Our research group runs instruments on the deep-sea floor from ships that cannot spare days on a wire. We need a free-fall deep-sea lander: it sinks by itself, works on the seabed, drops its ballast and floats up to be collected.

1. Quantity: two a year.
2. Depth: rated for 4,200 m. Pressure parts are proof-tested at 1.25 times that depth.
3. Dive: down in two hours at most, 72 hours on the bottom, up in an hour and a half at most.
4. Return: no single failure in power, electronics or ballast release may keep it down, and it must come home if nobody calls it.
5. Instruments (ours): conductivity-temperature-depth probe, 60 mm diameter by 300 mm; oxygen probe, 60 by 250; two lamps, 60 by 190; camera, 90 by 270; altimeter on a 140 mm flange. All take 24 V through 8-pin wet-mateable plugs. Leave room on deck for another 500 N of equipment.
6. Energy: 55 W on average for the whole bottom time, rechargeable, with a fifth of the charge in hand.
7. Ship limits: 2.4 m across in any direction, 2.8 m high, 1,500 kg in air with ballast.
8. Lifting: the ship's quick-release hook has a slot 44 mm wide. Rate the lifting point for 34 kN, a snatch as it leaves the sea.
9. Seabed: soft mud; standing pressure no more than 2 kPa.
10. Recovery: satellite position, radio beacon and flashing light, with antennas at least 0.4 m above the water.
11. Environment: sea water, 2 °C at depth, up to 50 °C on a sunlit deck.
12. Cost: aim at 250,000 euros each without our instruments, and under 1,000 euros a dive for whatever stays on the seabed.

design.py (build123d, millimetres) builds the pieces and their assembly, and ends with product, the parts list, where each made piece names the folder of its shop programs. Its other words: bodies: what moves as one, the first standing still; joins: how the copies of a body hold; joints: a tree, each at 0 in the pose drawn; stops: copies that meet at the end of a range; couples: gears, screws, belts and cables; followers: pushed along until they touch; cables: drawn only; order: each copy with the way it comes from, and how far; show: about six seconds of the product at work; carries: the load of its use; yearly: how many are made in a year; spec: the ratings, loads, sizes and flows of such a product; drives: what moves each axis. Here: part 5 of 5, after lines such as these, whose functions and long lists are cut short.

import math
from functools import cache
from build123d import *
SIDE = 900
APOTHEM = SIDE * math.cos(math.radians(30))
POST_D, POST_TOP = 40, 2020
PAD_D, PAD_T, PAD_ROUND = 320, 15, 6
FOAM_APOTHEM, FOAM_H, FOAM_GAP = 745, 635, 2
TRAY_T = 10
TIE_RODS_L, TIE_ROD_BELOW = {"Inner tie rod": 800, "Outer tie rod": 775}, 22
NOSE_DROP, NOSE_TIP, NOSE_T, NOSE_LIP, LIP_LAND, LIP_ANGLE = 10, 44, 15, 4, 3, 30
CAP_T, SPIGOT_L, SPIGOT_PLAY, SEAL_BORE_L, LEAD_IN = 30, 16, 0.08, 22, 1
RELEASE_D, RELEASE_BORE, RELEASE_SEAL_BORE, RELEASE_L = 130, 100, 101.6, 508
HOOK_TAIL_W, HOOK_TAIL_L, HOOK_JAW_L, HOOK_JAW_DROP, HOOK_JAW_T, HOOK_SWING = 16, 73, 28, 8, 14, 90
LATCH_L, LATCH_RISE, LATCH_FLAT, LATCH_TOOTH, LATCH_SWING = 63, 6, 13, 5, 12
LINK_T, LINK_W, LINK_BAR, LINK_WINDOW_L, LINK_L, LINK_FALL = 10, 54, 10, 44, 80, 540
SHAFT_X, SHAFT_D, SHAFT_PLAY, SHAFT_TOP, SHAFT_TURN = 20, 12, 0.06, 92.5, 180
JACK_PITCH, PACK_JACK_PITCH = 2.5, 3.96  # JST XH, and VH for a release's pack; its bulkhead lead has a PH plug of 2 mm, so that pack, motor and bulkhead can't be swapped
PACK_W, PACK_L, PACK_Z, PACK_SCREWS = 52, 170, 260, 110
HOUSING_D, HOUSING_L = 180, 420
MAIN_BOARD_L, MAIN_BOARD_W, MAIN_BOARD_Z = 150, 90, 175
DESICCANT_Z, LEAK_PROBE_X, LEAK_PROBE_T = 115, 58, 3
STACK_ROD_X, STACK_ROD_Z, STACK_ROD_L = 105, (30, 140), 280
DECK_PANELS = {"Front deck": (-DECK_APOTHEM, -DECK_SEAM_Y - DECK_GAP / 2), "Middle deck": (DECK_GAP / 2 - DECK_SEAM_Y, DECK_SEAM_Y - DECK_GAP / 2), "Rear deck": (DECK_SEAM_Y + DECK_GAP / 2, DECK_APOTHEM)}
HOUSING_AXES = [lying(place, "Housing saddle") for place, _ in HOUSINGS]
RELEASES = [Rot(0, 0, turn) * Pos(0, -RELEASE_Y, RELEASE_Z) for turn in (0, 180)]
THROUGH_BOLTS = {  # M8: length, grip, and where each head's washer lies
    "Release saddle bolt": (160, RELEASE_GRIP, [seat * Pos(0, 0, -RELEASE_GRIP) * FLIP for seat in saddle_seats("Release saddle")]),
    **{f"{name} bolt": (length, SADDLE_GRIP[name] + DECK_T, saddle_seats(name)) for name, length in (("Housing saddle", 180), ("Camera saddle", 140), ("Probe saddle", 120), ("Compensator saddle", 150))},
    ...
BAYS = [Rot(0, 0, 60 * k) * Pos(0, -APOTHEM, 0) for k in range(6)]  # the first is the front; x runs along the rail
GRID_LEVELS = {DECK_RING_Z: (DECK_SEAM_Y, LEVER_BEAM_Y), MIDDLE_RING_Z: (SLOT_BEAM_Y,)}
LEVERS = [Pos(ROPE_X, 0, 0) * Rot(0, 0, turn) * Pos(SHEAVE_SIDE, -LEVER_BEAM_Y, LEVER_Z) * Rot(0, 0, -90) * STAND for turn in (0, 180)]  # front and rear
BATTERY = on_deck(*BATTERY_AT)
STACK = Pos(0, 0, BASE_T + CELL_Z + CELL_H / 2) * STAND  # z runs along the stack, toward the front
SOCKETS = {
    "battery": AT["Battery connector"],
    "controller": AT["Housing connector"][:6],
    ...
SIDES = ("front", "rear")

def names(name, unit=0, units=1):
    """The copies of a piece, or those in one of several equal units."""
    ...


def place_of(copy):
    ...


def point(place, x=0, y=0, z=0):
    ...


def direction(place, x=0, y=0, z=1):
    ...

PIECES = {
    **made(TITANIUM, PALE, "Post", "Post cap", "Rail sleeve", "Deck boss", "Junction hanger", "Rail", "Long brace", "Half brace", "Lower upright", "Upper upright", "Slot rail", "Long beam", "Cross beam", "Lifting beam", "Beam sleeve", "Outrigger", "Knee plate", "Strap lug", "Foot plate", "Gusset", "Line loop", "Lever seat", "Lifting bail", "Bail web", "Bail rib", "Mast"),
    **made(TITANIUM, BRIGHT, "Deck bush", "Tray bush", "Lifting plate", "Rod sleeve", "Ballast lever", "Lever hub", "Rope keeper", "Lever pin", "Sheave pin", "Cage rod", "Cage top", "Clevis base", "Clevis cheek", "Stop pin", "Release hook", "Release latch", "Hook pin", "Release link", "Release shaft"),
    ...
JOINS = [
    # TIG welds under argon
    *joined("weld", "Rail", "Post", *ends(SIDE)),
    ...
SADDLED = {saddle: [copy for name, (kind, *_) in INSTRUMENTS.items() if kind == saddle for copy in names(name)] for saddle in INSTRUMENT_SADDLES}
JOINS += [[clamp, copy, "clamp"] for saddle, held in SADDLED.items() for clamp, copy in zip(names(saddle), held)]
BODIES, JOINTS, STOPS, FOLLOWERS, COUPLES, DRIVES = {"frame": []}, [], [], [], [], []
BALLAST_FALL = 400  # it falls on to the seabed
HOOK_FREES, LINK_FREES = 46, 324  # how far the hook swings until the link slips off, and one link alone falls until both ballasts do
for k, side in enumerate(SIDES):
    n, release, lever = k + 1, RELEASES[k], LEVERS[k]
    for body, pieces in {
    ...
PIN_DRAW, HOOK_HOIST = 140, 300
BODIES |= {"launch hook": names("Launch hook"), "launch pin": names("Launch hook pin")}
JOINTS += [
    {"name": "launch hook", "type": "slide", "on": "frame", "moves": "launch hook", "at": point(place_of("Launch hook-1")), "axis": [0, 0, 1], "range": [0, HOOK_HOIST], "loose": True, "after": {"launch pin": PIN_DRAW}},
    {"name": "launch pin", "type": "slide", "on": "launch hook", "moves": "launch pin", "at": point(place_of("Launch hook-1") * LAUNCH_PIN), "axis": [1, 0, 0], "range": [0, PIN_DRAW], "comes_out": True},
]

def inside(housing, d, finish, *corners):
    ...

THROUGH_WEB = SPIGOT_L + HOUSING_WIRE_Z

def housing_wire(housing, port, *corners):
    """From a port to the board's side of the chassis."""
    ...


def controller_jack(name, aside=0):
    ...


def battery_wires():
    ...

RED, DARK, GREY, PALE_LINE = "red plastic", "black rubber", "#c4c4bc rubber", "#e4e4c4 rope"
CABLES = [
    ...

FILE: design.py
    *[housing_wire(HOUSING_AXES[0], port, *controller_jack(name)) for port, name in {0: "junction", 1: "battery", 2: "recorder", 3: "altimeter", 4: "CTD probe", 5: "arming", 6: "pressure", 7: "Oxygen probe"}.items()],
    inside(HOUSING_AXES[0], 1.6, DARK, (LEAK_PROBE_X, 0, SPIGOT_L + LEAK_PROBE_T), (LEAK_PROBE_X, 0, THROUGH_WEB + 8), (-46, 0, THROUGH_WEB + 8), *controller_jack("leak")),
    *[
        inside(HOUSING_AXES[0], 1.6, finish, (20, 2 * s, SPIGOT_L + PACK_Z - PACK_L / 2), (20, 2 * s, THROUGH_WEB - 8), (-46, 2 * s, THROUGH_WEB - 8), *controller_jack("reserve", s * JACK_PITCH / 2))
        for s, finish in ((1, RED), (-1, DARK))
    ],
    *[housing_wire(HOUSING_AXES[1], port, *[(-38, 10 * k - 25, SPIGOT_L + MAIN_BOARD_Z - z) for z in (90, MAIN_BOARD_L / 2 - 15)]) for k, port in enumerate((0, 1, 4, 7, 2, 3))],
    *battery_wires(),
]

# ---- Order of assembly

ABOVE, BELOW = [0, 0, 1], [0, 0, -1]


def put(copies, travel, way=(0, 0, 1)):
    """Copies come in along a way of their own; those that come the same way share a step."""
    steps = {}
    for copy in copies:
        steps.setdefault(tuple(direction(place_of(copy), *way)), []).append(copy)
    return [{"put": together, "from": list(along), "travel": travel} for along, together in steps.items()]


def singly(copies, travel, way=(0, 0, 1)):
    return [step for copy in copies for step in put([copy], travel, way)]


def bring(copies, along, travel):
    return [{"put": list(copies), "from": list(along), "travel": travel}]


def group(name, steps, along=None, travel=0, path=None):
    """A unit that is built aside, and then brought in."""
    return [{"group": name, "steps": steps}, {"put": [f"@{name}"], **({"path": path} if path else {"from": list(along), "travel": travel})}]


def first(*copies):
    return [{"put": list(copies)}]


def inboard(place, lift):
    """The way out of the instrument bay: up, to the middle, and through the open bay on the right."""
    return [[0, 0, lift], [-place.position.X, -place.position.Y, 0], direction(BAYS[1], y=-2 * SIDE, z=0)]


def bolt_up(name, unit=0, units=1):
    """Through bolts with their washers and nuts."""
    before = sum(len(seats) for _, _, seats in list(THROUGH_BOLTS.values())[: list(THROUGH_BOLTS).index(name)])
    bolts = names(name, unit, units)
    washers, under, nuts = ([f"{part}-{before + int(bolt.rpartition('-')[2])}" for bolt in bolts] for part in ("Head washer", "Nut washer", "Lock nut"))
    return singly(washers + bolts, THROUGH_BOLTS[name][0] + 60) + singly(under, 80) + singly(nuts, 80)


def grid(level):
    """A ring of rails round its beams."""
    beams = names("Long beam", level, 2)
    across = [beam for beam in names("Cross beam") + names("Lifting beam") if place_of(beam).position.Z == list(GRID_LEVELS)[level]]
    return [*first(beams[0]), *bring(across, [-1, 0, 0], 50), *bring(beams[1:], [-1, 0, 0], 50), *put(names("Outrigger", level, 2), 50, (1, 0, 0)), *put(names("Rail", level, 3), 50, (0, -1, 0)), *put(names("Deck boss", level, 2), 20), *put(names("Knee plate", level, 2), 20, (1, 0, 0))]


def frame_steps():
    return [
        *grid(0),
        *bring(names("Lever seat"), BELOW, 50),
        *bring(names("Post"), ABOVE, 500),
        *bring(names("Half brace", 0, 2) + names("Lower upright"), ABOVE, POST_TOP),
        *bring(names("Long brace"), ABOVE, POST_TOP),
        *bring(names("Half brace", 1, 2), ABOVE, POST_TOP),
        *group("foam bearers", grid(1) + put(names("Beam sleeve"), 70), ABOVE, 800),
        *bring(names("Upper upright"), ABOVE, 400),
        *bring(names("Slot rail"), ABOVE, 400),
        *bring(names("Rail", 2, 3), ABOVE, 100),
        *put(names("Strap lug"), 20),
        *put(names("Post cap"), 20),
        *put(names("Rail sleeve"), 40),
        *bring(names("Junction hanger"), BELOW, 20),
        *put(names("Line loop"), 50, (1, 0, 0)),
        *bring(names("Foot plate"), BELOW, 50),
        *put(names("Gusset"), 100, (1, 1, 0)),
        *bring(names("Foot pad"), BELOW, 50),
        *put(names("Pad screw"), 30),
    ]


def ballast_steps(k):
    """Each stack goes up between the seats together with its lever."""
    of = lambda name: names(name, k, 2)
    plates = of("Ballast plate")
    stack = [*first(plates[0]), *[step for plate in plates[1:] for step in bring([plate], BELOW, 50)], *put(of("Ballast washer"), 10), *put(of("Ballast bolt"), 180), *put(of("Ballast eye"), 30)]
    lever = [
        *first(*of("Ballast lever")), *put(of("Lever hub"), 50), *put(of("Rope keeper"), 40), *put(of("Lever bush"), 25), *put(of("Sheave"), 25), *put(of("Sheave pin"), 50), *put(of("Sheave nut"), 25),
        *group(f"{SIDES[k]} ballast", stack, path=[[0, 0, NOSE_LIP + 1], direction(LEVERS[k], x=30, z=0), [0, 0, -100]]),
    ]
    return [*group(f"{SIDES[k]} lever", lever, BELOW, 200), *put(of("Lever pin"), 100), *put(of("Lever washer"), 25), *put(of("Lever nut"), 25)]


def seal_steps(kind, number):
    return singly([f"{kind} face ring-{number}", f"{kind} backup ring-{2 * number - 1}", f"{kind} piston ring-{number}", f"{kind} backup ring-{2 * number}"], 30)


def battery_steps():
    along = direction(BATTERY * STACK)
    layers = [copy for pair in zip(names("Cell"), names("Cell pad")[1:]) for copy in pair]
    stack = [
        *first("Cradle floor-1"), *put(names("Cradle side"), 20), *put(names("Cradle screw"), 20),
        *[step for copy in ["Cell pad-1"] + layers for step in bring([copy], along, STACK_ROD_L)], *put(names("End plate"), 50),
        *bring(names("Stack rod"), along, STACK_ROD_L), *put(names("Stack washer"), 20), *put(names("Stack nut"), 20), *put(names("Stack cushion"), 20),
        *bring(names("Busbar") + names("End busbar") + names("Thermistor"), ABOVE, 100), *put(names("Terminal screw"), 20),
        *put(names("Battery standoff"), 10), *put(names("Battery board"), 20), *put(names("Battery board screw"), 10),
    ]
    lid = [*first("Battery lid-1"), *put(names("Battery handle"), 20), *put(names("Battery connector") + ["Hose nipple-1"] + names("Relief valve"), 20)]
    steps = [
        *first("Battery base-1"), *put(["Battery wall-1"], 50), *put(["Battery wall-2"], 50), *put(names("Battery rim"), 50),
        *group("cell stack", stack, ABOVE, 300), *put(names("Battery gasket"), 30), *group("lid", lid, ABOVE, 50), *put(names("Lid screw"), 30),
    ]
    return group("battery", steps, path=inboard(BATTERY, 100))


def housing_steps(k):
    of = lambda name: names(name, k, 2)
    along = direction(HOUSING_AXES[k])
    board, fittings = (("Controller board", names("Arming connector") + names("Pressure sensor")), ("Video recorder", names("Blanking plug")))[k]
    safeguards = [*put(names("Leak probe"), 20), *put(names("Reserve cells"), 80, (1, 0, 0)), *put(names("Reserve screw"), 15)]
    steps = [
        *first(*of("Connector cap")), *seal_steps("Housing", 2 * k + 1), *put(of("Housing connector") + fittings, 20),
        *put(of("Housing chassis"), 50), *put(of("Chassis screw"), 20), *put(of("Housing grommet"), 10), *(safeguards if k == 0 else []), *put(of("Housing standoff"), 10), *put(names(board), 20), *put(of("Housing board screw"), 10), *put(of("Desiccant"), 50),
        *put(of("Housing disc"), 20), *put(of("Housing disc screw"), 20), *put(of("Housing tube"), HOUSING_L),
        *group(f"blind cap {k + 1}", first(*of("Blind cap")) + seal_steps("Housing", 2 * k + 2) + put(of("Housing purge plug"), 20), along, 50), *put(of("Cap screw"), 50), *singly(of("Housing saddle")[::-1], HOUSING_L, (0, 1, 0)),
    ]
    return group(("controller", "recorder")[k], steps, path=inboard(HOUSING_AXES[k] * Pos(0, 0, HOUSING_L / 2), 400))


def release_steps(k):
    of = lambda name: names(name, k, 2)
    side, release = SIDES[k], RELEASES[k]
    bearing = lambda n: [of(name)[n] for name in ("Thrust housing washer", "Thrust balls", "Thrust shaft washer")]
    rings = [step for backup, seal in zip(of("Shaft backup ring")[::-1], of("Shaft ring")[::-1]) for step in [{"put": [backup], "in_place": "opened"}, *bring([seal], BELOW, 70)]]
    shaft = [*first(*of("Release shaft")), *bring(bearing(0), BELOW, 90), *bring(bearing(1), ABOVE, 40), *rings]
    chassis = [
        *first(*of("Release chassis")), *bring(of("Gearbox") + of("Motor") + of("Motor shaft"), ABOVE, 40), *put(of("Motor screw"), 15),
        *put(of("Release grommet"), 10), *put(of("Release standoff"), 10), *put(of("Release board"), 20), *put(of("Release board screw"), 10), *put(of("Release disc"), 20), *put(of("Release disc screw"), 20), *put(of("Transducer socket"), 20),
    ]
    latch = [*first(*of("Release latch")), *put(of("Latch bush"), 10)]
    hook = [*first(*of("Release hook")), *put(of("Hook bush"), 10), *bring(of("Release link"), direction(release, x=1, z=0), 40)]
    clevis = [
        *first(*of("Clevis base")), *bring(of("Clevis cheek"), BELOW, 50), *put(of("Stop pin"), 40),
        *group(f"{side} latch", latch, direction(release, x=-1, z=0), 100), *group(f"{side} hook", hook, BELOW, 120),
        *put(of("Hook pin"), 50), *put(of("Hook washer"), 20), *put(of("Hook nut"), 20),
    ]
    top = [*first(*of("Transducer cap")), *seal_steps("Release", 2 * k + 2), *put(of("Transducer"), 30)]
    cage_top = [*first(*of("Cage top")), *put(of("Cage eye"), 30), *put(of("Cage eye nut"), 20)]
    steps = [
        *first(*of("Drive cap")), *seal_steps("Release", 2 * k + 1), *put(of("Shaft bush") + of("Guide bush"), 15), *put(of("Release connector") + of("Purge plug"), 20),
        *put(of("Wave washer"), 15), *group(f"{side} shaft", shaft, ABOVE, 100), *put(of("Bearing block"), 60),
        *put(of("Cam coupler"), 20), *put(of("Shaft set screw"), 10),
        *[step for parts in zip(of("Switch case"), of("Switch terminals"), of("Switch lever")) for step in put(parts, 30, (0, -1, 0))], *put(of("Nut strip"), 15, (0, -1, 0)), *put(of("Switch screw"), 15),
        *put(of("Motor spacer"), 20), *group(f"{side} chassis", chassis, ABOVE, 50), *singly(of("Block screw"), 110),
        *put(of("Release cells"), 80, (1, 0, 0)), *put(of("Pack screw"), 15), *put(of("Transceiver standoff"), 10), *put(of("Transceiver"), 20), *put(of("Transceiver screw"), 10),
        *group(f"{side} clevis", clevis, BELOW, 50), *put(of("Clevis screw"), 20),
        *put(of("Release tube"), RELEASE_L), *put(of("Cap clamp")[:2], 100, (0, 1, 0)), *put(of("Clamp bolt")[:2], 60), *put(of("Cage rod")[:2], 30),
        *bring(of("Release saddle"), ABOVE, RELEASE_L), *put(of("Hanger washer"), 20), *put(of("Hanger screw"), 80),
        *put(of("Transducer plug"), 60), *group(f"{side} transducer", top, ABOVE, 50), *put(of("Cap clamp")[2:], 100, (0, 1, 0)), *put(of("Clamp bolt")[2:], 60),
        *put(of("Cage rod")[2:], 30), *singly(of("Cage foot screw"), 50), *group(f"{side} cage top", cage_top, ABOVE, 30), *put(of("Cage top screw"), 30),
        *bring(names(("Turnbuckle", "Corrodible link")[k]), BELOW, 50), *put(of("Link bolt"), 40), *put(of("Link nut"), 20),
    ]
    return group(f"{side} release", steps, ABOVE, 1000) + bolt_up("Release saddle bolt", k, 2)


def deck_steps():
    open_bay = direction(BAYS[1], y=-2 * SIDE, z=0)
    steps = [{"put": names(name), "path": [[0, 0, 100], [0 if sum(span) else SIDE / 4, -APOTHEM / 2 - sum(span) / 2, 0], [2 * SIDE, 0, 0]]} for name, span in DECK_PANELS.items()]
    steps += put(names("Deck bush"), 30) + put(names("Deck screw"), 30) + battery_steps() + bolt_up("Battery bolt")
    for name, plates, eye in (("Trim bolt", names("Trim weight")[:1], "Trim eye-1"), ("Long trim bolt", names("Trim weight")[1:], "Trim eye-2")):
        steps += [{"put": [plate], "path": inboard(place_of(plate), 400)} for plate in plates] + put([eye], 30) + bolt_up(name)
    for k in range(2):
        steps += housing_steps(k) + bolt_up("Housing saddle bolt", k, 2)
    for saddle, held in SADDLED.items():
        for k, copy in enumerate(held):
            steps += group(copy.lower().replace("-", " "), first(copy) + bring(names(saddle, k, len(held)), direction(place_of(copy), z=-1), 300), path=inboard(place_of(copy), 400)) + bolt_up(f"{saddle} bolt", k, len(held))
    return steps + [{"put": names("Altimeter"), "path": [[0, 0, 200], open_bay]}] + bolt_up("Altimeter bolt") + put(["Hose nipple-2"], 20) + put(names("Hose end"), 20)

def foam_steps():
    front_strap = [*first("Strap-1"), *bring(names("Long mast bracket") + names("Short mast bracket"), [0, -1, 0], 50), *put(names("Mast"), 50)]
    lifting_point = [*first("Lifting plate-1"), *put(names("Lifting bail"), 50), *put(names("Bail web"), 50), *put(names("Bail rib"), 50, (1, 1, 0))]
    trays = [  # tilted, to pass the strap lugs
        {"put": [tray], "turn": {"at": point(place_of(tray), y=FOAM_GAP / 2, z=TRAY_T), "axis": direction(place_of(tray), x=1, z=0), "angle": 40}, "from": ABOVE, "travel": 1000} for tray in names("Foam tray")
    ]
    beacons = [*put(names("Satellite beacon") + names("Radio beacon") + names("Flasher") + names("Flasher lens"), 250), *put(names("Beacon screw"), 30)]
    return [
        *bring(names("Junction box"), BELOW, 30), *put(names("Junction washer"), 20), *put(names("Junction bolt"), 90),
        *trays, *put(names("Tray bush"), 30), *put(names("Tray screw"), 30),
        *[{"put": [block], "path": [direction(place_of(block), x=-50, z=0), [0, 0, 1000]]} for block in names("Side foam")], *bring(names("Centre foam"), ABOVE, 1000),
        *put(names("Rod sleeve"), 700), *put(names("Strap pad"), 100), *group("front strap", front_strap, ABOVE, 100), *put(["Strap-2"], 100), *put(names("Strap washer"), 20), *put(names("Strap bolt"), 30),
        *group("lifting point", lifting_point, ABOVE, 100), *[step for pin in zip(names("Lock pin"), names("Lock pin ring")) for step in put(pin, 80)],
        *[step for name, length in TIE_RODS_L.items() for step in put(names(name), length)],
        *put(names("Rod washer"), 50), *put(names("Rod nut"), 50), *beacons, *put(names("Satellite antenna") + names("Whip antenna"), 30),
    ]


def plug_steps():
    """The plugs of lamps and camera, and the last ones of junction box and controller, are led in through the instrument bay."""
    hidden = [(socket, 25) for socket in SOCKETS["Lamp"] + SOCKETS["Camera"] + SOCKETS["junction"][-1:]] + [(SOCKETS["controller"][-1], 100)]
    steps = []
    for plug, socket in zip(names("Plug"), [socket for sockets in SOCKETS.values() for socket in sockets]):
        led_in = [{"put": [plug], "path": [direction(socket, z=draw), *inboard(socket, 950 - socket.position.Z)]} for other, draw in hidden if other == socket]
        steps += led_in or put([plug], 25)
    return steps + put(names("Arming plug"), 25)


# The switches are set before the release's chassis goes on. The oil goes in once the hose's nuts are tight; rope and cables are laid and tied
# every 200 mm after the plugs, and the turnbuckle is set last
ORDER = [
    *frame_steps(), *deck_steps(), *release_steps(0), *release_steps(1), *foam_steps(),
    *plug_steps(), *ballast_steps(0), *ballast_steps(1), *put(names("Launch hook"), 150), *put(names("Launch hook pin"), 150, (1, 0, 0)),
]


def both(body, value):
    return {f"{side} {body}": value for side in SIDES}


product = {
    "name": "Free-fall deep-sea lander",
    "yearly": 2,
    "pieces": PIECES,
    "bodies": BODIES,
    "joins": JOINS,
    "joints": JOINTS,
    "stops": STOPS,
    "followers": FOLLOWERS,
    "couples": COUPLES,
    "drives": DRIVES,
    "cables": CABLES,
    "order": ORDER,
    "show": [
        {"move": {"launch pin": PIN_DRAW}, "seconds": 0.4},
        {"move": {"launch hook": HOOK_HOIST}, "seconds": 0.8},
        {"move": both("release shaft", SHAFT_TURN), "seconds": 1.2},
        {"move": both("latch", LATCH_SWING), "seconds": 0.5},
        {"move": {**both("hook", HOOK_FREES), **both("link", 12), **both("ballast", 0.5)}, "seconds": 1},
        {"move": {**both("hook", HOOK_SWING), **both("link", LINK_FREES), **both("ballast", 24)}, "seconds": 1},
        {"move": {**both("link", LINK_FALL), **both("ballast", BALLAST_FALL)}, "seconds": 1.5},
    ],
    "carries": [{"on": ["Middle deck-1"], "newtons": 500}],  # further instruments of a cruise
    "spec": {  # in the sea it weighs 75 kg and sinks at 0.75 m/s; with one stack gone it lifts 25 kg, with both 130 kg, and rises at 1 m/s
        "grams": 1_300_000,
        "size": [2 * SIDE + PAD_D, None, None],
        "volts": 25.6,
        "watts": 55,  # on average: the lamps burn for 60% of the time
        "run_hours": 72,
        "loads": [{"on": "Lifting bail-1", "newtons": 34000, "way": [0, 0, 1]}],  # 2.5 times its weight: a snatch as it leaves the sea
    },
}
